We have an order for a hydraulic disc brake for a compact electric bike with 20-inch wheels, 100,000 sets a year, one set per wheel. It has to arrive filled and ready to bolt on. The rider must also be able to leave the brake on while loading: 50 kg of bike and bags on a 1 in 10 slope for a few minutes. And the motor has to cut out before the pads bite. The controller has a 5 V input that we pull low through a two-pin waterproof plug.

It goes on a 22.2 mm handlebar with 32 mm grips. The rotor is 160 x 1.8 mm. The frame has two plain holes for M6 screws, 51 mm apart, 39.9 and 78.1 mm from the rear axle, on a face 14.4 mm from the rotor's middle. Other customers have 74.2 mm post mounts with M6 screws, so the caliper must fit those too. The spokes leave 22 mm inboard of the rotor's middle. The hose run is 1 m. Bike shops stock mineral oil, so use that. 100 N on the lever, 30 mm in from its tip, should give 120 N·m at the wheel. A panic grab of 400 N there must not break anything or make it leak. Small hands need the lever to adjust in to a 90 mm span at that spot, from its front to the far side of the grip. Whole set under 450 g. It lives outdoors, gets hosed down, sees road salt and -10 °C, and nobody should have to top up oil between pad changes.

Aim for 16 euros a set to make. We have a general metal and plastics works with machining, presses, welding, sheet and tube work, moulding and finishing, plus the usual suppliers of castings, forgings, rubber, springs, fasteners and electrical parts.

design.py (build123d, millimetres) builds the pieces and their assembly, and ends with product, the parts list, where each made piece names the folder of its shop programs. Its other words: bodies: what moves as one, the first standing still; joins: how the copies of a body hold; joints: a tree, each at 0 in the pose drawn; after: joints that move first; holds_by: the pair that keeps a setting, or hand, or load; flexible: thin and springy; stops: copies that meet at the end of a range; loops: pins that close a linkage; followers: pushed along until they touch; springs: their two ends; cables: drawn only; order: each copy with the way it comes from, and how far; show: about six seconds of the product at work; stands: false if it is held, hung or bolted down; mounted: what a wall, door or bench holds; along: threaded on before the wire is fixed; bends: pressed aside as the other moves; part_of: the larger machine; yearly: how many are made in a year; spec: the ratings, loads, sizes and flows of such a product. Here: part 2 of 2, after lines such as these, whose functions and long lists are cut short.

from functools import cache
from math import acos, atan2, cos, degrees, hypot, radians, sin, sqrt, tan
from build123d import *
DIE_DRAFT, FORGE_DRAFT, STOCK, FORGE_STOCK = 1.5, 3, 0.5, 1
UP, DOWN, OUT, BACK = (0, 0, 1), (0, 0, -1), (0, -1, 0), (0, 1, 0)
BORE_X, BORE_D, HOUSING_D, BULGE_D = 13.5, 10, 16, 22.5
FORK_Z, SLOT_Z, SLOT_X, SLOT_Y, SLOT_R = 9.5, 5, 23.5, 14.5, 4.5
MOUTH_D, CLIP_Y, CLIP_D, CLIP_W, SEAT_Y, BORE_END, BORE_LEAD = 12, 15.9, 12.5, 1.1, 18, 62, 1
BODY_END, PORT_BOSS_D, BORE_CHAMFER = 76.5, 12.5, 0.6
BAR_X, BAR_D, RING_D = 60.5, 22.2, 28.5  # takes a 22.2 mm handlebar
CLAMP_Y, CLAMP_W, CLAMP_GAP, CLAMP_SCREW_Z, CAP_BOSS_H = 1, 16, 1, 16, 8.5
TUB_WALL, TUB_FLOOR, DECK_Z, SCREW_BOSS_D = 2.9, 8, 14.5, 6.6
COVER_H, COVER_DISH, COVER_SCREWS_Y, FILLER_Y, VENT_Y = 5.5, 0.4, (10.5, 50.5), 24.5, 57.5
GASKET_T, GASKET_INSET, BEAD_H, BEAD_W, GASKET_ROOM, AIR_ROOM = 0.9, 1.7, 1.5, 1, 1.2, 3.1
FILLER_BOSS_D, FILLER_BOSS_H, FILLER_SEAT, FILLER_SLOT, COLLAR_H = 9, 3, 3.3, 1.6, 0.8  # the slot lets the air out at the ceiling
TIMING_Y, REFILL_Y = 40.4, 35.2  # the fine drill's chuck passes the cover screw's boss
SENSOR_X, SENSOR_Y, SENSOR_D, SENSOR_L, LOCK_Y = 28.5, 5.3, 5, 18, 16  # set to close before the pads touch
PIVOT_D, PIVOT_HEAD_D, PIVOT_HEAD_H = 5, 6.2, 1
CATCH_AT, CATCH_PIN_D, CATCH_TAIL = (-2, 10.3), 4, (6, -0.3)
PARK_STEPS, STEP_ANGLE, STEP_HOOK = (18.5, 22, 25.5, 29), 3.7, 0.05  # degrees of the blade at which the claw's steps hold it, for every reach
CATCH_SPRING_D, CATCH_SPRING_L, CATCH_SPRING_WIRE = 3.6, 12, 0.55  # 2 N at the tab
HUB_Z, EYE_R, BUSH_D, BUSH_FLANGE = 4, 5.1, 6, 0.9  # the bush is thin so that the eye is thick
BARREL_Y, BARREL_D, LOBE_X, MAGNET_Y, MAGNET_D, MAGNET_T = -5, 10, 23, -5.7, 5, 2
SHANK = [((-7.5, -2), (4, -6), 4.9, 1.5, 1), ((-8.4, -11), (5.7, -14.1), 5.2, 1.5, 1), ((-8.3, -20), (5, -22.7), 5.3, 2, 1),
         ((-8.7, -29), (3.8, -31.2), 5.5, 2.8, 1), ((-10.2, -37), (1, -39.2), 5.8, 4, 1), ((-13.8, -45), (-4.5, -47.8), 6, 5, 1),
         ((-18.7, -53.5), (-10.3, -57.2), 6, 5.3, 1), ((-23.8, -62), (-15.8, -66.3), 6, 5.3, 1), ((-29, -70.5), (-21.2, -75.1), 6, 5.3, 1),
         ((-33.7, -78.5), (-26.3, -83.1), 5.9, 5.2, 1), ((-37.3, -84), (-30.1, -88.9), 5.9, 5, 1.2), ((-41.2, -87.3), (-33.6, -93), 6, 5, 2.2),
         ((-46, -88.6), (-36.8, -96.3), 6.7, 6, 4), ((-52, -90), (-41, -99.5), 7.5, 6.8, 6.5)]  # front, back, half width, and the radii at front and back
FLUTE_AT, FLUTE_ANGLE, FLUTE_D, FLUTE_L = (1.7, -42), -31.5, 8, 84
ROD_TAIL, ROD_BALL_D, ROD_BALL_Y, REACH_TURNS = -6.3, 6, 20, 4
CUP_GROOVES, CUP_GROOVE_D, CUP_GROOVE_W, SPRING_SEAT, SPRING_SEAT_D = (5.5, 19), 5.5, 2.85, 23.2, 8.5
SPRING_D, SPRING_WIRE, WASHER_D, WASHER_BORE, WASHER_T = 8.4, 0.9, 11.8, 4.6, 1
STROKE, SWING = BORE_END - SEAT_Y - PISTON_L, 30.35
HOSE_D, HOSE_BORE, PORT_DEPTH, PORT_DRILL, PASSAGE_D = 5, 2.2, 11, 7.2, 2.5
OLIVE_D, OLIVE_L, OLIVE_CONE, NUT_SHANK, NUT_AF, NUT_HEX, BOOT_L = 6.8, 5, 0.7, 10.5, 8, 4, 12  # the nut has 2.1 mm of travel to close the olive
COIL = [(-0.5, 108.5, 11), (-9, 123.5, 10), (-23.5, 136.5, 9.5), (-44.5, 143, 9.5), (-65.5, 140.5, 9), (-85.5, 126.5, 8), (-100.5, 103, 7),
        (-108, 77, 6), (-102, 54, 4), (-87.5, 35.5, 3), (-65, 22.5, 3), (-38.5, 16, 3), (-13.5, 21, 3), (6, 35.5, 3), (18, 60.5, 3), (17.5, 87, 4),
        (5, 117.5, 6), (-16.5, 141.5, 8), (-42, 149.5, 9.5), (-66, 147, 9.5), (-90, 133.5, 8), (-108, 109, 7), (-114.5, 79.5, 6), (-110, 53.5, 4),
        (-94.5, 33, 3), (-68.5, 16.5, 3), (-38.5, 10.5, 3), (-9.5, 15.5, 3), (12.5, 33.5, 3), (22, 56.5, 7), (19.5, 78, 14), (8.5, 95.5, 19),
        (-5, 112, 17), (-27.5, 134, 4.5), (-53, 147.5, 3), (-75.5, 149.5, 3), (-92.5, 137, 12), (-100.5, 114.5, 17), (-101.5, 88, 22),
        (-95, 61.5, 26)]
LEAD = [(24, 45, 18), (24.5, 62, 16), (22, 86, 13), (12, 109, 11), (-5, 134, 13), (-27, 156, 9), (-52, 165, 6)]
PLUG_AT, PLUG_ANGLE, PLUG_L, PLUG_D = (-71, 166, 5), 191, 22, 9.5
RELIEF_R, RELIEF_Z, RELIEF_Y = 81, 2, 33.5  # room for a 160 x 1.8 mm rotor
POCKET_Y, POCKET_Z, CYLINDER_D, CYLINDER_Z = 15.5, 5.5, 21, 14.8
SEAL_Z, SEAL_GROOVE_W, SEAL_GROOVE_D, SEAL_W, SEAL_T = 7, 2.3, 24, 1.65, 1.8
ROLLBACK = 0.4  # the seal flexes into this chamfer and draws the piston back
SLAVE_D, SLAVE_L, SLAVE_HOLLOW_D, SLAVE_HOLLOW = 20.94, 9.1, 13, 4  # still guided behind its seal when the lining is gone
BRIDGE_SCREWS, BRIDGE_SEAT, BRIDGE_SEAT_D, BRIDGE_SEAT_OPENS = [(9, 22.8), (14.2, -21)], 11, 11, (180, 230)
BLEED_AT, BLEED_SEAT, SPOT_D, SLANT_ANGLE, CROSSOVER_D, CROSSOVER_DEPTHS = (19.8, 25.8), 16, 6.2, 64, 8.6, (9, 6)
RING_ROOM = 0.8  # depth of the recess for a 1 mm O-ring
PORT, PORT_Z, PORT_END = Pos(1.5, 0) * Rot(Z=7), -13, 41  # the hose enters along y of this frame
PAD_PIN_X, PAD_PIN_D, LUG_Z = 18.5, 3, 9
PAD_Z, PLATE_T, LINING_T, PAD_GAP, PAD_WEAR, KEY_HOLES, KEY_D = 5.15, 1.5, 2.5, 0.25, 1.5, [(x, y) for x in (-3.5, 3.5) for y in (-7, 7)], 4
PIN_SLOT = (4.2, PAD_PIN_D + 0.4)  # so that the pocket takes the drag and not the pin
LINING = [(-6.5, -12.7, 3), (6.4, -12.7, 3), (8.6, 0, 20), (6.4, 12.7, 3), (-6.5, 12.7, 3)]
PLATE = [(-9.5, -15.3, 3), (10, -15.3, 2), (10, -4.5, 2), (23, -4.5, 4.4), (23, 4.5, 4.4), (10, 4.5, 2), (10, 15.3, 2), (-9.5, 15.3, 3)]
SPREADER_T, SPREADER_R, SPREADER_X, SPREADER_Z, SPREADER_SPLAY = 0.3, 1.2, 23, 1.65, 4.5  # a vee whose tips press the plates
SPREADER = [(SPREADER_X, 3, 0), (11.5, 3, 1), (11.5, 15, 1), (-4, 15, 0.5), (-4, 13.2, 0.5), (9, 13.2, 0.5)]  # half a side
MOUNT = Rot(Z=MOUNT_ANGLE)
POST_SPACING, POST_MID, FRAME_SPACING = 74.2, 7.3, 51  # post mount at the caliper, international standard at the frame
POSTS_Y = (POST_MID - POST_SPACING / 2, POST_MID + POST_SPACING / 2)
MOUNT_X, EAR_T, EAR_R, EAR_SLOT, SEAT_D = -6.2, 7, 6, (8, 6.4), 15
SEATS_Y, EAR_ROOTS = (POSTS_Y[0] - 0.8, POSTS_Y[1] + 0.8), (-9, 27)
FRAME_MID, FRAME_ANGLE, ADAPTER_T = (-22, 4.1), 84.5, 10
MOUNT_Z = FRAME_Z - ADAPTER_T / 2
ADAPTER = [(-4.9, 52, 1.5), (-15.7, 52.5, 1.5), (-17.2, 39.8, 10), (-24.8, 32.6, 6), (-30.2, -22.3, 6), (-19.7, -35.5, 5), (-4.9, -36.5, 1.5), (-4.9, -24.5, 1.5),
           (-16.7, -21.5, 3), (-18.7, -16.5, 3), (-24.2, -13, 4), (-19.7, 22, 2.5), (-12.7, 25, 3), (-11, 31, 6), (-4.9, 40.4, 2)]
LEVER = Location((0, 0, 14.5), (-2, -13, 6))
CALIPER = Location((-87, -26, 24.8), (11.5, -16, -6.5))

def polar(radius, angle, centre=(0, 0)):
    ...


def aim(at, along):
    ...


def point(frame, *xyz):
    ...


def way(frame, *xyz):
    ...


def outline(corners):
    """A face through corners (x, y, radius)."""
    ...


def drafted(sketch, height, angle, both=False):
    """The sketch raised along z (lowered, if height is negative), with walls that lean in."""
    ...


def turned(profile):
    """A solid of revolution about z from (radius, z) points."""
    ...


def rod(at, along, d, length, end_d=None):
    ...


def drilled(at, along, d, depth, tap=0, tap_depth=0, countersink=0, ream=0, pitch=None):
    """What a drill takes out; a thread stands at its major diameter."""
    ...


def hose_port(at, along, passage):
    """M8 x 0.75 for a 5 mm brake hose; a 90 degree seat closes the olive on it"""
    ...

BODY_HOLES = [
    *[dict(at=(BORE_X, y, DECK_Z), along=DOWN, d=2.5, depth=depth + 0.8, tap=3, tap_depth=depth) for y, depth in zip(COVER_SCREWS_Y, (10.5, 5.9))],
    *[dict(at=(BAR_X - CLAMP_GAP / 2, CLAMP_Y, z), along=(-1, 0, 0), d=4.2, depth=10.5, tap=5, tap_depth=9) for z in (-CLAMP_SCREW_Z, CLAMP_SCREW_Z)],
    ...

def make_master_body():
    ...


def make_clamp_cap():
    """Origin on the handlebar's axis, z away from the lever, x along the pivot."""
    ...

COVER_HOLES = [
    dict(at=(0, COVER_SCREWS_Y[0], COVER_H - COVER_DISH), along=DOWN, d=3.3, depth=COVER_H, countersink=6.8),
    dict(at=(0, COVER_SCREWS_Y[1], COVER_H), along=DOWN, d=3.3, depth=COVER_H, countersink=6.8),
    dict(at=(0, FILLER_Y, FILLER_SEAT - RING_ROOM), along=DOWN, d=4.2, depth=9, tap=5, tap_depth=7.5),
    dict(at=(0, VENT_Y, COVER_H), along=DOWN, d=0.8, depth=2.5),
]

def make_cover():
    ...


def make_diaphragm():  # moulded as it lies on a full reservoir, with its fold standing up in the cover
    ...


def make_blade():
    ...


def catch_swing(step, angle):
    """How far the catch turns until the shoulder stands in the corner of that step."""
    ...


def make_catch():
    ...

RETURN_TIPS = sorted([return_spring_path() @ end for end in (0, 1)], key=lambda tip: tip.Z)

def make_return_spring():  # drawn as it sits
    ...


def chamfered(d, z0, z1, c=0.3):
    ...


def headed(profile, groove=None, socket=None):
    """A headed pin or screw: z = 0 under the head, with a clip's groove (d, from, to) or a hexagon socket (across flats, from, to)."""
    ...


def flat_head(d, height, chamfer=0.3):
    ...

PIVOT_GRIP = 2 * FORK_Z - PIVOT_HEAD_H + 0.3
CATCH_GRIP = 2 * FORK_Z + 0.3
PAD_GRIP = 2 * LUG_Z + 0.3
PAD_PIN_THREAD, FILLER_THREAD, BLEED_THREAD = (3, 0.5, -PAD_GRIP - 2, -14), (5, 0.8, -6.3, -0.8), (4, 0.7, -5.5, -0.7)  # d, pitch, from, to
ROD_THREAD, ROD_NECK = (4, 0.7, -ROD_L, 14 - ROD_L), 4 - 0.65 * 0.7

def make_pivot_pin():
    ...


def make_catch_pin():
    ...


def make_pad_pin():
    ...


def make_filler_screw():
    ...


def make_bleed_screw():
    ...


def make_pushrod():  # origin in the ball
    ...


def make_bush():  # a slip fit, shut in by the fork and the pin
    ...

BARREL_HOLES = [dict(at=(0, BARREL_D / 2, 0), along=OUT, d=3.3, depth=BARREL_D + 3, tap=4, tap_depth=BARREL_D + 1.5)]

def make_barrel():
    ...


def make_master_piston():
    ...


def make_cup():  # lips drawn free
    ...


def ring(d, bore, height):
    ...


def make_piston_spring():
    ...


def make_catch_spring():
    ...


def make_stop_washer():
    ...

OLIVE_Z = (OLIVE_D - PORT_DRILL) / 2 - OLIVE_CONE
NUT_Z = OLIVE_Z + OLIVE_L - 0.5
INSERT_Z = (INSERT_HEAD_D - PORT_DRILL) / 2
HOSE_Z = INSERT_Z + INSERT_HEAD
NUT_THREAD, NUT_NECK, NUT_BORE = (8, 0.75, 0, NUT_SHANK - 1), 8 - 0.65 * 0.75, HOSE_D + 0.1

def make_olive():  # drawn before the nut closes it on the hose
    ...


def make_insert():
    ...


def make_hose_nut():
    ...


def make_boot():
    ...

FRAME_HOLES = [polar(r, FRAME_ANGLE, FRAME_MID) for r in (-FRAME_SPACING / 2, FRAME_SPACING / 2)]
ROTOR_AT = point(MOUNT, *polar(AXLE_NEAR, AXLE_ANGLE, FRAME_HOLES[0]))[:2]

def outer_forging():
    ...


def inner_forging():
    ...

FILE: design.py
def machine_half(forging, side):
    """Joint face, room for the rotor, pad pocket, cylinder and seal groove."""
    with BuildPart() as part:
        add(forging)
        split(bisect_by=Plane.XY, keep=Keep.TOP if side > 0 else Keep.BOTTOM)
        with BuildSketch():
            with Locations(tuple(ROTOR_AT)):
                Circle(RELIEF_R)
            with Locations((0, RELIEF_Y)):
                Rectangle(70, 30, align=(Align.CENTER, Align.MIN))
        extrude(amount=RELIEF_Z, both=True, mode=Mode.SUBTRACT)
        Box(70, 2 * POCKET_Y, 2 * POCKET_Z, mode=Mode.SUBTRACT)
        Cylinder(CYLINDER_D / 2, 2 * CYLINDER_Z, mode=Mode.SUBTRACT)
        add(rod((0, 0, side * SEAL_Z), (0, 0, side), SEAL_GROOVE_D, SEAL_GROOVE_W), mode=Mode.SUBTRACT)
        add(rod((0, 0, side * SEAL_Z), (0, 0, -side), CYLINDER_D + 2 * ROLLBACK, ROLLBACK, CYLINDER_D), mode=Mode.SUBTRACT)
    return part.part


SPOT_DEPTH = SPOT_D / 2 * sqrt(3)


def crossover(z, along, depth):
    """The passage across the joint, with a 60 degree mouth whose flank stands square to the slanted drill."""
    return aim((*BLEED_AT, z), along) * turned([(0, 0), (SPOT_D / 2, 0), (0, SPOT_DEPTH)]) + drilled((*BLEED_AT, 0), along, PASSAGE_D, depth)

def passage(side, z):
    """The slanted drilling from the crossover's cone to the back of a cylinder."""
    start = Vector(*BLEED_AT, side * (z + 0.1))
    run = Vector(*polar(CYLINDER_D / 2, SLANT_ANGLE), side * (CYLINDER_Z - 0.3)) - start
    return dict(at=tuple(start + run.normalized() * 2.5), along=tuple(run.normalized()), d=PASSAGE_D, depth=run.length - 2.5)


OUTER_HOLES = [
    *[dict(at=(*at, 0), along=UP, d=6.4, depth=BRIDGE_SEAT + 1) for at in BRIDGE_SCREWS],
    dict(at=(PAD_PIN_X, 0, POCKET_Z), along=UP, d=PAD_PIN_D + 0.1, depth=4),
    dict(at=(*BLEED_AT, BLEED_SEAT - RING_ROOM), along=DOWN, d=3.3, depth=7.5, tap=4, tap_depth=6),
    passage(1, 0),
]
BLEED_RECESSES = [(7.4, BLEED_SEAT), (6.2, BLEED_SEAT - RING_ROOM)]  # diameter, floor
INNER_HOLES = [
    *[dict(at=(*at, 0), along=DOWN, d=5, depth=12, tap=6, tap_depth=10.5) for at in BRIDGE_SCREWS],
    dict(at=(PAD_PIN_X, 0, -POCKET_Z), along=DOWN, d=2.5, depth=6, tap=3, tap_depth=5),
    *hose_port(point(PORT, 0, PORT_END, PORT_Z), way(PORT, *OUT), 22),
    passage(-1, RING_ROOM),
]


def make_outer_half():
    with BuildPart() as part:
        add(machine_half(outer_forging(), 1))
        with BuildSketch(Plane.XY.offset(BRIDGE_SEAT)):
            for at, angle in zip(BRIDGE_SCREWS, BRIDGE_SEAT_OPENS):
                SlotCenterPoint(polar(7, angle, at), at, BRIDGE_SEAT_D)
        extrude(amount=10, mode=Mode.SUBTRACT)
        for d, floor in BLEED_RECESSES:
            add(rod((*BLEED_AT, floor), UP, d, 10), mode=Mode.SUBTRACT)
        for x, side in [(MOUNT_X, -1), (MOUNT_X + EAR_T, 1)]:
            with BuildSketch(Plane(MOUNT * Plane.YZ.offset(x).location)):
                with Locations(*[(y, MOUNT_Z) for y in SEATS_Y]):
                    Rectangle(SEAT_D, 30)
            extrude(amount=side * 12, mode=Mode.SUBTRACT)
        with BuildSketch(Plane(MOUNT * Plane.YZ.offset(MOUNT_X).location)):
            with Locations(*[(y, MOUNT_Z) for y in POSTS_Y]):
                SlotOverall(*EAR_SLOT, rotation=90)
        extrude(amount=EAR_T, mode=Mode.SUBTRACT)
        add(crossover(0, UP, CROSSOVER_DEPTHS[0]), mode=Mode.SUBTRACT)
        for hole in OUTER_HOLES:
            add(drilled(**hole), mode=Mode.SUBTRACT)
    return part.part


def make_inner_half():
    with BuildPart() as part:
        add(machine_half(inner_forging(), -1))
        add(rod((*BLEED_AT, 0), DOWN, CROSSOVER_D, RING_ROOM), mode=Mode.SUBTRACT)
        add(crossover(-RING_ROOM, DOWN, CROSSOVER_DEPTHS[1]), mode=Mode.SUBTRACT)
        for hole in INNER_HOLES:
            add(drilled(**hole), mode=Mode.SUBTRACT)
    return part.part


SLAVE = chamfered(SLAVE_D, 0, SLAVE_L, 0.5)[:2] + chamfered(SLAVE_D, 0, SLAVE_L, 1.4)[2:]  # the rear chamfer uncovers the oil passages


def make_caliper_piston(wall=SLAVE):
    r = SLAVE_HOLLOW_D / 2
    return turned([(r, 0), *wall, (0, SLAVE_L), (0, SLAVE_HOLLOW), (r - 1, SLAVE_HOLLOW), (r - 0.2, SLAVE_HOLLOW - 0.8)])


def make_piston_seal():  # drawn free
    return ring(SEAL_GROOVE_D + 0.1, SEAL_GROOVE_D + 0.1 - 2 * SEAL_T, SEAL_W)


def make_pad_plate():
    with BuildPart() as part:
        with BuildSketch():
            add(outline(PLATE))
            with Locations((PAD_PIN_X, 0)):
                SlotOverall(*PIN_SLOT, rotation=90, mode=Mode.SUBTRACT)
            with Locations(*KEY_HOLES):
                Circle(KEY_D / 2, mode=Mode.SUBTRACT)
        extrude(amount=PLATE_T)
    return part.part


def make_lining():  # bonded over its whole back, and keyed into the plate
    with BuildPart() as part:
        add(Pos(0, 0, PLATE_T) * drafted(outline(LINING), LINING_T, 5))
        for at in KEY_HOLES:
            add(rod((*at, 0), UP, KEY_D, PLATE_T))
    return part.part


def make_spreader():
    with BuildPart() as part:
        with BuildSketch(Plane.XZ):
            for inset, mode in [(0, Mode.ADD), (SPREADER_T, Mode.SUBTRACT)]:
                leg = [(SPREADER_X - x, SPREADER_Z + x * tan(radians(SPREADER_SPLAY)) - inset, r) for x, r in [(30, 0), (inset, SPREADER_R + SPREADER_T - inset)]]
                add(outline(leg + [(x, -z, r) for x, z, r in leg[::-1]]), mode=mode)
        extrude(amount=POCKET_Y, both=True)
        with BuildSketch():
            add(outline(SPREADER + [(x, -y, r) for x, y, r in SPREADER[::-1]]))
            with Locations((PAD_PIN_X, 0)):
                Circle(PAD_PIN_D / 2 + 0.2, mode=Mode.SUBTRACT)
        extrude(amount=POCKET_Z, both=True, mode=Mode.INTERSECT)
    return part.part


def adapter_forging():
    with BuildPart() as part:
        add(drafted(outline(ADAPTER), ADAPTER_T / 2, FORGE_DRAFT, both=True))
        fillet(part.edges().group_by(Axis.Z)[0] + part.edges().group_by(Axis.Z)[-1], 0.8)
    return part.part


ADAPTER_HOLES = [
    *[dict(at=(*at, ADAPTER_T / 2), along=DOWN, d=5, depth=14, tap=6, tap_depth=12) for at in FRAME_HOLES],
    *[dict(at=(MOUNT_X, y, 0), along=(-1, 0, 0), d=5, depth=depth + 1.5, tap=6, tap_depth=depth) for y, depth in zip(POSTS_Y, (11.5, 12))],
]


def make_adapter():
    with BuildPart() as part:
        add(adapter_forging())
        split(bisect_by=Plane.YZ.offset(MOUNT_X), keep=Keep.BOTTOM)
        for hole in ADAPTER_HOLES:
            add(drilled(**hole), mode=Mode.SUBTRACT)
    return part.part


# ---------------------------------------------------------------- bought parts

def make_cap_screw(d, length, taper=0):
    r = {5: 8.5, 6: 10}[d] / 2
    head = [(r, 0), (r, 1.2), (r - taper, d - 0.5), (r - taper - 0.5, d), (0, d)] if taper else flat_head(2 * r, d, 0.5)
    return headed([(0, -length), (d / 2 - 0.6, -length), (d / 2, 0.6 - length), (d / 2, 0), *head], socket=(d - 1, d, 0.45 * d))


def make_cover_screw():
    return headed([(0, -10), (1.15, -10), (1.5, -9.7), (1.5, -1.86), (3.36, 0), (0, 0)], socket=(2, 0, -1.3))


def make_lock_screw():
    return headed([(0, -6), (1.15, -6), (1.5, -5.65), (1.5, 0), (0, 0)], socket=(1.5, 0, -2.3))


def make_o_ring(bore):
    with BuildPart() as part:
        Torus(bore / 2 + 0.5, 0.5)
    return part.part


def make_clip(d, bore, thickness, gap):  # a plain open ring, without prongs or eyes
    with BuildPart() as part:
        add(ring(d, bore, thickness))
        Box(d, gap, 3, align=(Align.MIN, Align.CENTER, Align.CENTER), mode=Mode.SUBTRACT)
    return part.part


def make_magnet():
    return turned([(0, 0), *chamfered(MAGNET_D, 0, MAGNET_T, 0.2), (0, MAGNET_T)])


def make_sensor():
    return turned([(0, 0), *chamfered(SENSOR_D, 0, SENSOR_L), (0, SENSOR_L)])

def make_plug():
    with BuildPart() as part:
        add(turned([(0, 0), (3.2, 0), (3.8, 0.6), (4.2, 8), (PLUG_D / 2, PLUG_L - 5), (PLUG_D / 2, PLUG_L - 0.5), (4.2, PLUG_L), (0, PLUG_L)]))
        for z in (2, 4.2, 6.4):
            add(Pos(0, 0, z) * ring(10, 5.8, 0.9), mode=Mode.SUBTRACT)
        add(Pos(0, 0, PLUG_L) * make_plug_insert(), mode=Mode.SUBTRACT)
    return part.part


def make_plug_insert():
    with BuildPart() as part:
        add(turned([(0, -4), (3.3, -4), (3.3, -2), (2.5, -2), (2.5, 0), *flat_head(7.6, 4.5, 0.6)]))  # the plug is moulded round its collar
        for x in (-1.3, 1.3):
            add(rod((x, 0, 1), UP, 1.1, 4), mode=Mode.SUBTRACT)  # contact sockets
    return part.part


PORTS = [LEVER * aim((BORE_X, BODY_END - PORT_DEPTH, 0), BACK), CALIPER * PORT * aim((0, PORT_END - PORT_DEPTH, PORT_Z), BACK)]
BOOT_Z = PORT_DEPTH


def hose_path():
    """Straight out of both ports, then arcs that fill the corners of the coil."""
    (a0, a1), (b0, b1) = [[(port * Pos(0, 0, z)).position for z in (HOSE_Z, BOOT_Z + BOOT_L + 6.5)] for port in PORTS]
    points = [a0, a1, *map(Vector, COIL), b1, b0]
    edges, last = [], a0
    for before, corner, after in zip(points, points[1:], points[2:]):
        reach = 0.48 * min((corner - before).length, (after - corner).length)
        start, end = [corner + (p - corner).normalized() * reach for p in (before, after)]
        edges += [Edge.make_line(last, start), Edge.make_tangent_arc(start, corner - before, end)]
        last = end
    return Wire([*edges, Edge.make_line(last, b0)])


def make_hose():
    path = hose_path()
    with BuildPart() as part:
        with BuildSketch(Plane(path @ 0, z_dir=path % 0)):
            Circle(HOSE_D / 2)
            Circle(HOSE_BORE / 2, mode=Mode.SUBTRACT)
        sweep(path=path)
    return part.part


def on_bore(y):
    return LEVER * aim((BORE_X, y, 0), BACK)


DECK = LEVER * Pos(BORE_X, 0, DECK_Z)
CAP_BOSSES = [LEVER * aim((BAR_X + CLAMP_GAP / 2 + CAP_BOSS_H, CLAMP_Y, z), (1, 0, 0)) for z in (CLAMP_SCREW_Z, -CLAMP_SCREW_Z)]
SIDES = [CALIPER, CALIPER * Rot(X=180)]
PADS = [side * Pos(0, 0, PAD_Z) * Rot(X=180) for side in SIDES]
EARS = [CALIPER * MOUNT * aim((MOUNT_X + EAR_T, y, MOUNT_Z), (1, 0, 0)) for y in POSTS_Y]
PLUG = aim(PLUG_AT, polar(1, PLUG_ANGLE))
CATCH_SPRING_AT = (CATCH_AT[0] + CATCH_TAIL[0], CATCH_AT[1] + CATCH_TAIL[1], 0)

if __name__ == "__main__":
    assembly = Compound(children=[
        LEVER * make_master_body(),  # Master body-1
        LEVER * Plane((BAR_X, CLAMP_Y, 0), x_dir=UP, z_dir=(1, 0, 0)).location * make_clamp_cap(),  # Clamp cap-1
        *[boss * make_cap_screw(5, 16, 0.7) for boss in CAP_BOSSES],  # Clamp screw
        DECK * make_cover(),  # Cover-1
        DECK * Pos(0, 0, GASKET_ROOM) * make_diaphragm(),  # Diaphragm-1
        *[DECK * Pos(hole["at"]) * Pos(0, 0, -0.04) * make_cover_screw() for hole in COVER_HOLES[:2]],  # Cover screw
        DECK * Pos(0, FILLER_Y, FILLER_SEAT) * make_filler_screw(),  # Filler screw-1
        DECK * Pos(0, FILLER_Y, FILLER_SEAT - RING_ROOM / 2) * make_o_ring(4.5),  # Filler O-ring-1
        LEVER * make_blade(),  # Blade-1
        *[LEVER * Rot(X=turn) * Pos(0, 0, -HUB_Z - BUSH_FLANGE) * make_bush() for turn in (0, 180)],  # Bush
        LEVER * make_return_spring(),  # Return spring-1
        LEVER * Pos(0, 0, FORK_Z - PIVOT_HEAD_H) * make_pivot_pin(),  # Pivot pin-1
        LEVER * Pos(0, 0, FORK_Z - PIVOT_HEAD_H - PIVOT_GRIP - 0.72) * make_clip(9, 4, 0.7, 3.3),  # Pivot clip-1
        LEVER * Pos(BORE_X, BARREL_Y) * make_barrel(),  # Barrel-1
        on_bore(ROD_BALL_Y) * make_pushrod(),  # Pushrod-1
        on_bore(SEAT_Y) * make_master_piston(),  # Master piston-1
        *[on_bore(SEAT_Y + y) * make_cup() for y in CUP_GROOVES],  # Cup
        on_bore(SEAT_Y + SPRING_SEAT) * make_piston_spring(),  # Piston spring-1
        on_bore(SEAT_Y - WASHER_T) * make_stop_washer(),  # Stop washer-1
        on_bore(SEAT_Y - WASHER_T - 1) * make_clip(CLIP_D, 9.1, 1, 3),  # Circlip-1
        LEVER * Pos(CATCH_AT) * make_catch(),  # Catch-1
        LEVER * Pos(*CATCH_AT, FORK_Z) * make_catch_pin(),  # Catch pin-1
        LEVER * Pos(*CATCH_AT, FORK_Z - CATCH_GRIP - 0.62) * make_clip(7, 3.2, 0.6, 2.7),  # Catch clip-1
        LEVER * aim(CATCH_SPRING_AT, BACK) * make_catch_spring(),  # Catch spring-1
        LEVER * aim((LOBE_X - MAGNET_T, MAGNET_Y, 0), (1, 0, 0)) * make_magnet(),  # Magnet-1
        LEVER * aim((SENSOR_X, SENSOR_Y, 0), BACK) * make_sensor(),  # Sensor-1
        LEVER * aim((SENSOR_X, LOCK_Y, -SENSOR_D / 2 - 6), DOWN) * make_lock_screw(),  # Lock screw-1
        PLUG * make_plug(),  # Plug-1
        PLUG * Pos(0, 0, PLUG_L) * make_plug_insert(),  # Plug insert-1
        make_hose(),  # Hose-1
        *[port * Pos(0, 0, INSERT_Z) * make_insert() for port in PORTS],  # Insert
        *[port * Pos(0, 0, OLIVE_Z) * make_olive() for port in PORTS],  # Olive
        *[port * Pos(0, 0, NUT_Z) * make_hose_nut() for port in PORTS],  # Hose nut
        *[port * Pos(0, 0, BOOT_Z) * make_boot() for port in PORTS],  # Boot
        CALIPER * make_outer_half(),  # Outer half-1
        CALIPER * make_inner_half(),  # Inner half-1
        *[CALIPER * Pos(*at, BRIDGE_SEAT) * make_cap_screw(6, 20) for at in BRIDGE_SCREWS],  # Bridge screw
        CALIPER * Pos(*BLEED_AT, -RING_ROOM / 2) * make_o_ring(6.5),  # Crossover O-ring-1
        CALIPER * Pos(*BLEED_AT, BLEED_SEAT) * make_bleed_screw(),  # Bleed screw-1
        CALIPER * Pos(*BLEED_AT, BLEED_SEAT - RING_ROOM / 2) * make_o_ring(4),  # Bleed O-ring-1
        *[side * Pos(0, 0, SEAL_Z + (SEAL_GROOVE_W - SEAL_W) / 2) * make_piston_seal() for side in SIDES],  # Piston seal
        *[side * Pos(0, 0, PAD_Z) * make_caliper_piston() for side in SIDES],  # Caliper piston
        *[pad * make_pad_plate() for pad in PADS],  # Pad plate
        *[pad * make_lining() for pad in PADS],  # Lining
        CALIPER * make_spreader(),  # Spreader-1
        CALIPER * Pos(PAD_PIN_X, 0, LUG_Z) * make_pad_pin(),  # Pad pin-1
        CALIPER * Pos(PAD_PIN_X, 0, LUG_Z - PAD_GRIP - 0.62) * Rot(Z=180) * make_clip(6, 2.3, 0.6, 1.9),  # Pad clip-1
        CALIPER * MOUNT * Pos(0, 0, MOUNT_Z) * make_adapter(),  # Adapter-1
        *[ear * ring(12, 6.4, 1.6) for ear in EARS],  # Mount washer
        *[ear * Pos(0, 0, 1.6) * make_cap_screw(6, 18, 0.8) for ear in EARS],  # Mount screw
    ])

BLACK, BLACK_STEEL, RUBBER = "#1d1c1e paint", "blackened steel", "black rubber"
ZINC_FLAKE = "black zinc flake on steel"  # on bought screws, washers and clips: ISO 10683, 480 h in salt spray


def made(name, material, finish, **more):
    return {name: {"folder": name.lower().replace(" ", "_"), "material": material, "finish": finish, **more}}


def thread(male, d, pitch, start, end):
    return {"male": male, "d": d, "pitch": pitch, "from": list(start), "to": list(end)}


def tapped(holes):
    return [thread(False, h["tap"], h.get("pitch", h["tap"] - h["d"]), h["at"], Vector(h["at"]) + Vector(h["along"]) * h["tap_depth"]) for h in holes if "tap" in h]


def outside(d, pitch, start, end):
    return [thread(True, d, pitch, (0, 0, start), (0, 0, end))]


def taper_screw(d, pitch, length):
    return {"bought": f"taper-head socket screw M{d} x {length}, class 10.9", "material": "bolt steel 23MnB4", "finish": ZINC_FLAKE, "threads": outside(d, pitch, -length, 0)}


def put(frame, direction, travel, *copies):
    return {"put": list(copies), "from": way(frame, *direction), "travel": travel}


def put_by(frame, moves, *copies):
    return {"put": list(copies), "path": [way(frame, *move) for move in moves]}


HALVES = ("outer", "inner")
LINE_BAR, PEAK_BAR = 65, 200  # in hard braking, and when the master piston reaches the end of its bore
FINGERS_AT, CHAMBER = SHANK[9][0], point(LEVER, BORE_X, BORE_END - 1, 0)
PARK, REACH = PARK_STEPS[-1] + 1, 12  # degrees of the blade: to set the catch's last step, and at rest with the reach wound in
CATCH_SWING, PULL = catch_swing(len(PARK_STEPS), PARK), PARK_STEPS[1] + 1
LATCHED, PARKED = {"park": catch_swing(2, PARK_STEPS[1])}, {"lever": PARK_STEPS[1]}  # let go, the blade settles on the second step with the pads shut
PULLED, RELEASED = [{"lever": lever, "outer piston": travel, "inner piston": travel} for lever, travel in [(PULL, PAD_GAP), (0, 0)]]

product = {
    "name": "Hydraulic disc brake set with motor cut-off",
    "yearly": 100000,
    "stands": False, "part_of": "electric bicycle", "mounted": ["Master body-1", "Adapter-1"],
    "pieces": {
        **made("Master body", "aluminium A380", BLACK, threads=tapped(BODY_HOLES)),  # its pores are sealed with resin before it is painted
        **made("Clamp cap", "aluminium A380", BLACK),
        **made("Cover", "aluminium A380", BLACK, threads=tapped(COVER_HOLES)),
        **made("Catch", "alloy steel 42CrMo4", BLACK),
        **made("Blade", "aluminium 6061-T6", BLACK),
        **made("Outer half", "aluminium 6061-T6", BLACK, threads=tapped(OUTER_HOLES)),
        **made("Inner half", "aluminium 6061-T6", BLACK, threads=tapped(INNER_HOLES)),
        **made("Adapter", "aluminium 6061-T6", BLACK, threads=tapped(ADAPTER_HOLES)),
        **made("Master piston", "aluminium 6061-T6", "aluminium"),
        **made("Caliper piston", "bakelite", "dark grey plastic"),  # glass-filled phenolic, which keeps the pad's heat from seal and oil
        **made("Barrel", "free-cutting steel 11SMnPb30", BLACK_STEEL, threads=tapped(BARREL_HOLES)),
        **made("Olive", "brass C360", "brass"),
        **made("Insert", "brass C360", "brass"),
        **made("Pushrod", "bolt steel 23MnB4", BLACK_STEEL, threads=outside(*ROD_THREAD)),
        **made("Pivot pin", "bolt steel 23MnB4", BLACK_STEEL),
        **made("Catch pin", "bolt steel 23MnB4", BLACK_STEEL),
        **made("Pad pin", "bolt steel 23MnB4", BLACK_STEEL, threads=outside(*PAD_PIN_THREAD)),
        **made("Filler screw", "cold-heading steel C10C", BLACK_STEEL, threads=outside(*FILLER_THREAD)),
        **made("Bleed screw", "bolt steel 23MnB4", BLACK_STEEL, threads=outside(*BLEED_THREAD)),
        **made("Hose nut", "cold-heading steel C10C", BLACK_STEEL, threads=outside(*NUT_THREAD)),
        **made("Bush", "phosphor bronze", "bronze"),
        **made("Cup", "rubber NBR", RUBBER),
        **made("Piston seal", "rubber NBR", RUBBER),
        **made("Diaphragm", "rubber NBR", RUBBER),  # 50 Shore A, so that little suction unrolls its fold
        **made("Boot", "rubber CR", RUBBER),
        **made("Lining", "bakelite", "dark grey plastic"),  # a friction mix of fibres and fillers in phenolic resin
        **made("Pad plate", "mild steel S235", BLACK),  # its coat is the adhesive that bonds the lining
        **made("Stop washer", "spring steel", BLACK_STEEL),
        **made("Spreader", "stainless spring steel 301", "stainless steel", flexible=True),
        **made("Piston spring", "spring steel", "spring steel"),
        **made("Return spring", "stainless spring steel 301", "stainless steel", flexible=True),
        **made("Catch spring", "stainless steel 304", "stainless steel"),
        # Clamp, bridge, mount and lock screws, the pushrod and the pad pin have a dry locking patch on their threads
        "Clamp screw": taper_screw(5, 0.8, 16),  # 4 N m on the handlebar
        "Bridge screw": {"bought": "ISO4762 M6x20, class 10.9", "finish": ZINC_FLAKE},  # 13 N m
        "Mount screw": taper_screw(6, 1, 18),
        "Mount washer": {"bought": "ISO7089 M6", "finish": ZINC_FLAKE},
        "Cover screw": {"bought": "ISO10642 M3x10", "finish": ZINC_FLAKE},
        "Lock screw": {"bought": "ISO4026 M3x6", "finish": ZINC_FLAKE},
        "Pivot clip": {"bought": "DIN6799 4", "finish": ZINC_FLAKE},
        "Catch clip": {"bought": "DIN6799 3.2", "finish": ZINC_FLAKE},
        "Pad clip": {"bought": "DIN6799 2.3", "finish": ZINC_FLAKE},
        "Circlip": {"bought": "internal circlip DIN 472 12 x 1", "material": "spring steel", "finish": ZINC_FLAKE, "flexible": True},
        "Filler O-ring": {"bought": "ORING 4.5x1", "material": "rubber NBR"},
        "Bleed O-ring": {"bought": "ORING 4x1", "material": "rubber NBR"},
        "Crossover O-ring": {"bought": "ORING 6.5x1", "material": "rubber NBR"},
        "Magnet": {"bought": "MAGNET 5x2", "finish": BLACK},
        # Sensor, lead and moulded plug come as one unit
        "Sensor": {"bought": "potted reed switch 5 x 18, normally open, 10 AT, close differential, 5 V 10 mA, with two-core lead",
                   "material": "PBT-GF30", "finish": "black plastic", "grams": 2},
        "Plug": {"bought": "waterproof 2-pin plug IP65", "material": "PVC", "finish": "black plastic", "grams": 2},
        "Plug insert": {"bought": "waterproof 2-pin plug IP65", "material": "PA6", "finish": "#c8202c plastic", "grams": 0.5},
        # The hose is a nylon liner under an aramid braid and a polyurethane skin
        "Hose": {"bought": "braided brake hose 5 x 2.2, 1.1 m, for mineral oil, 400 bar", "material": "PA6", "finish": "black plastic", "grams": 24, "flexible": True},
    },
    "bodies": {
        "frame": [],  # the hose bends between lever and caliper, and the caliper slides in its slots to be centred on the rotor
        "blade": ["Blade-1", "Bush-1", "Bush-2", "Magnet-1"],  # the bushes are free to turn in the eye as well as on the pin
        "barrel": ["Barrel-1"],
        "pushrod": ["Pushrod-1"],
        "piston": ["Master piston-1", "Cup-1", "Cup-2"],
        "catch": ["Catch-1"],
        "outer piston": ["Caliper piston-1"],
        "inner piston": ["Caliper piston-2"],
        "outer pad": ["Pad plate-1", "Lining-1"],
        "inner pad": ["Pad plate-2", "Lining-2"],
    },
    "joins": [
        ["Magnet-1", "Blade-1", "glue"],
        # The insert is pushed into the hose; the nut then closes the olive, and the hose with it, on the insert's barbs
        *[join for n in (1, 2) for join in ([f"Lining-{n}", f"Pad plate-{n}", "overmould"], [f"Lining-{n}", f"Pad plate-{n}", "glue"],
                                            [f"Olive-{n}", "Hose-1", "crimp"], [f"Insert-{n}", "Hose-1", "crimp"], [f"Boot-{n}", f"Hose nut-{n}", "press"])],
    ],

    "joints": [
        # With the reach wound in, the blade rests and ends 12 degrees nearer the bar, and the sensor is set back to suit
        {"name": "lever", "type": "hinge", "on": "frame", "moves": "blade", "at": point(LEVER, 0, 0, 0), "axis": way(LEVER, *UP), "range": [0, SWING], "holds_by": "hand"},
        {"name": "swivel", "type": "hinge", "on": "blade", "moves": "barrel", "at": point(LEVER, BORE_X, BARREL_Y, 0), "axis": way(LEVER, *UP), "range": [-SWING - REACH - 1.5, 0]},
        {"name": "reach", "type": "screw", "on": "barrel", "moves": "pushrod", "at": point(LEVER, BORE_X, BARREL_Y, 0), "axis": way(LEVER, *OUT),
         "pitch": ROD_THREAD[1], "range": [0, 360 * REACH_TURNS], "after": {"lever": REACH}, "holds_by": ["Pushrod-1", "Barrel-1"]},
        {"name": "stroke", "type": "slide", "on": "frame", "moves": "piston", "at": point(LEVER, BORE_X, SEAT_Y, 0), "axis": way(LEVER, *BACK), "range": [0, STROKE]},
        {"name": "park", "type": "hinge", "on": "frame", "moves": "catch", "at": point(LEVER, *CATCH_AT, 0), "axis": way(LEVER, *UP), "range": [0, CATCH_SWING],
         "after": {"lever": PARK}, "holds_by": ["Catch-1", "Blade-1"]},
        # The oil of the stroke drives both pistons and the rotor stops them; their seals draw them back, and let them slip on as the linings wear
        *[{"name": f"{name} {part}", "type": "slide", "on": "frame", "moves": f"{name} {part}", "at": point(side, 0, 0, PAD_Z), "axis": way(side, *DOWN),
           "range": [0, PAD_GAP + PAD_WEAR], "holds_by": "load"} for name, side in zip(HALVES, SIDES) for part in ("piston", "pad")],
    ],
    # The pushrod's ball sits in the piston's socket, and the piston spring keeps it there
    "loops": [{"between": ["piston", "pushrod"], "type": "slot", "at": point(LEVER, BORE_X, ROD_BALL_Y, 0), "axis": way(LEVER, *UP), "along": way(LEVER, *BACK)}],
    "followers": [{"joint": "stroke", "between": ["Master piston-1", "Pushrod-1"], "toward": -1},
                  *[{"joint": f"{name} pad", "between": [f"Pad plate-{n}", f"Caliper piston-{n}"], "toward": -1} for n, name in enumerate(HALVES, 1)]],
    "stops": [
        {"joint": "stroke", "at": 0, "between": ["Master piston-1", "Stop washer-1"]},
        {"joint": "stroke", "at": STROKE, "between": ["Master piston-1", "Master body-1"]},
        {"joint": "park", "at": 0, "between": ["Catch-1", "Master body-1"]},
        {"joint": "park", "at": CATCH_SWING, "between": ["Catch-1", "Blade-1"]},
    ],
    "springs": [
        {"copy": "Piston spring-1", "from": ["piston", point(LEVER, BORE_X, SEAT_Y + SPRING_SEAT, 0)], "to": ["frame", point(LEVER, BORE_X, BORE_END, 0)]},
        {"copy": "Return spring-1", "from": ["frame", point(LEVER, *RETURN_TIPS[0])], "to": ["blade", point(LEVER, *RETURN_TIPS[1])]},
        {"copy": "Catch spring-1", "from": ["catch", point(LEVER, *CATCH_SPRING_AT)], "to": ["frame", point(LEVER * Pos(CATCH_SPRING_AT), 0, CATCH_SPRING_L, 0)]},
        {"copy": "Spreader-1", **{end: [f"{name} pad", point(side, SPREADER[3][0], 0, PAD_Z - PLATE_T)] for end, name, side in zip(("from", "to"), HALVES, SIDES)}},
    ],
    "bends": [["Spreader-1", "Pad plate-1"], ["Spreader-1", "Pad plate-2"]],
    "cables": [{"d": 3.8, "finish": RUBBER, "through": [
        ["frame", point(LEVER, SENSOR_X, SENSOR_Y + SENSOR_L, 0), way(LEVER, *BACK)], *[["frame", list(p)] for p in LEAD], ["frame", list(PLUG_AT), way(PLUG, *UP)]]}],
    # Threaded pieces are screwed home, the hose nuts once the hose is in its ports; each lining is moulded on its plate; the set is filled last, under vacuum
    "order": [
        {"group": "piston", "steps": [{"put": ["Master piston-1"]}, put(LEVER, OUT, 12, "Cup-1"), put(LEVER, BACK, 18, "Cup-2")]},
        {"group": "blade", "steps": [{"put": ["Blade-1"]}, put(LEVER, UP, 12, "Bush-2"), put(LEVER, DOWN, 12, "Bush-1"),
                                     put(LEVER, UP, 12, "Barrel-1"), put(LEVER, (1, 0, 0), 6, "Magnet-1"), put(LEVER, DOWN, 8, "Return spring-1")]},
        {"group": "lever", "steps": [
            {"put": ["Master body-1"]},
            put(LEVER, OUT, 70, "Piston spring-1"), put(LEVER, OUT, 65, "@piston"), put(LEVER, OUT, 35, "Pushrod-1"),
            put(LEVER, OUT, 30, "Stop washer-1"), put(LEVER, OUT, 30, "Circlip-1"), put(LEVER, OUT, 30, "Catch spring-1"),
            put(LEVER, OUT, 25, "Catch-1"), put(LEVER, UP, 25, "Catch pin-1"), put(LEVER, (-1, 0, 0), 8, "Catch clip-1"),
            put(LEVER, OUT, 25, "@blade"), put(LEVER, UP, 22, "Pivot pin-1"), put(LEVER, (-1, 0, 0), 12, "Pivot clip-1"),
            put(LEVER, UP, 12, "Diaphragm-1"), put(LEVER, UP, 12, "Cover-1"), put(LEVER, UP, 14, "Cover screw-1", "Cover screw-2"),
            put(LEVER, UP, 8, "Filler O-ring-1"), put(LEVER, UP, 12, "Filler screw-1"),
            put(LEVER, BACK, 70, "Sensor-1"), put(LEVER, DOWN, 10, "Lock screw-1"),
            put(LEVER, (1, 0, 0), 10, "Clamp cap-1"), put(LEVER, (1, 0, 0), 22, "Clamp screw-1", "Clamp screw-2")]},
        *[{"group": name, "steps": [{"put": [half]}, put(side, DOWN, 14, f"Piston seal-{n}"), put(side, DOWN, 16, f"Caliper piston-{n}")]}
          for n, name, half, side in [(1, "outer", "Outer half-1", SIDES[0]), (2, "inner", "Inner half-1", SIDES[1])]],
        *[{"group": f"pad {n}", "steps": [{"put": [f"Pad plate-{n}"]}, put(pad, UP, 6, f"Lining-{n}")]} for n, pad in enumerate(PADS, 1)],
        {"group": "pads", "steps": [{"put": ["Spreader-1"]}, put(CALIPER, UP, 8, "@pad 1"), put(CALIPER, DOWN, 8, "@pad 2")]},
        {"group": "caliper", "steps": [
            {"put": ["@inner"]}, put(CALIPER, UP, 6, "Crossover O-ring-1"), put(CALIPER, UP, 10, "@outer"), put(CALIPER, UP, 30, "Bridge screw-1", "Bridge screw-2"),
            put(CALIPER, UP, 8, "Bleed O-ring-1"), put(CALIPER, UP, 12, "Bleed screw-1"),
            put(CALIPER, (1, 0, 0), 40, "@pads"), put(CALIPER, UP, 32, "Pad pin-1"), put(CALIPER, (1, 0, 0), 10, "Pad clip-1"),
            put(CALIPER * MOUNT, (-1, 0, 0), 20, "Adapter-1"), put(CALIPER * MOUNT, (1, 0, 0), 30, "Mount washer-1", "Mount washer-2"),
            put(CALIPER * MOUNT, (1, 0, 0), 45, "Mount screw-1", "Mount screw-2")]},
        {"put": ["Hose-1"]},
        *[put(port, DOWN, travel, f"{name}-{n}") for n, port in enumerate(PORTS, 1) for name, travel in [("Boot", 26), ("Hose nut", 18), ("Olive", 7), ("Insert", 10)]],
        put_by(LEVER, [(0, -16, 0), (0, 0, 40)], "@lever"), put_by(CALIPER * PORT, [(0, -16, 0), (0, 0, 40)], "@caliper"),
        put(PLUG, UP, 10, "Plug-1", "Plug insert-1"),
    ],
    "show": [{"move": move, "seconds": 0.8} for move in (PULLED, RELEASED, PULLED, LATCHED, PARKED, PULLED, {"park": 0}, RELEASED)],
    "spec": {
        "grams": 400, "volts": 5, "ip": 65,
        "mates": [["Adapter-1", f"holes {FRAME_SPACING}"], ["Adapter-1", "M6"], ["Outer half-1", f"holes {POST_SPACING}"]],
        "work": [{"drive": "lever", "by": "hand", "out": "stroke", "travel": STROKE, "newtons": 500}],
        "loads": [{"on": "Blade-1", "newtons": 450, "way": way(LEVER, *polar(1, FLUTE_ANGLE)), "at": point(LEVER, *FINGERS_AT)},
                  *[{"in": copy, "bar": PEAK_BAR} for copy in ("Master body-1", "Outer half-1", "Inner half-1")]],
        "flows": [{"of": "mineral oil", "bar": 0.1, "in": point(LEVER, BORE_X, TIMING_Y, TUB_FLOOR + 0.5), "out": CHAMBER, "open": {"lever": 0}, "shut": {"lever": 8}},
                  *[{"of": "mineral oil", "bar": LINE_BAR, "in": CHAMBER, "out": point(side, 0, 0, CYLINDER_Z - 0.3)} for side in SIDES]],
    },
}
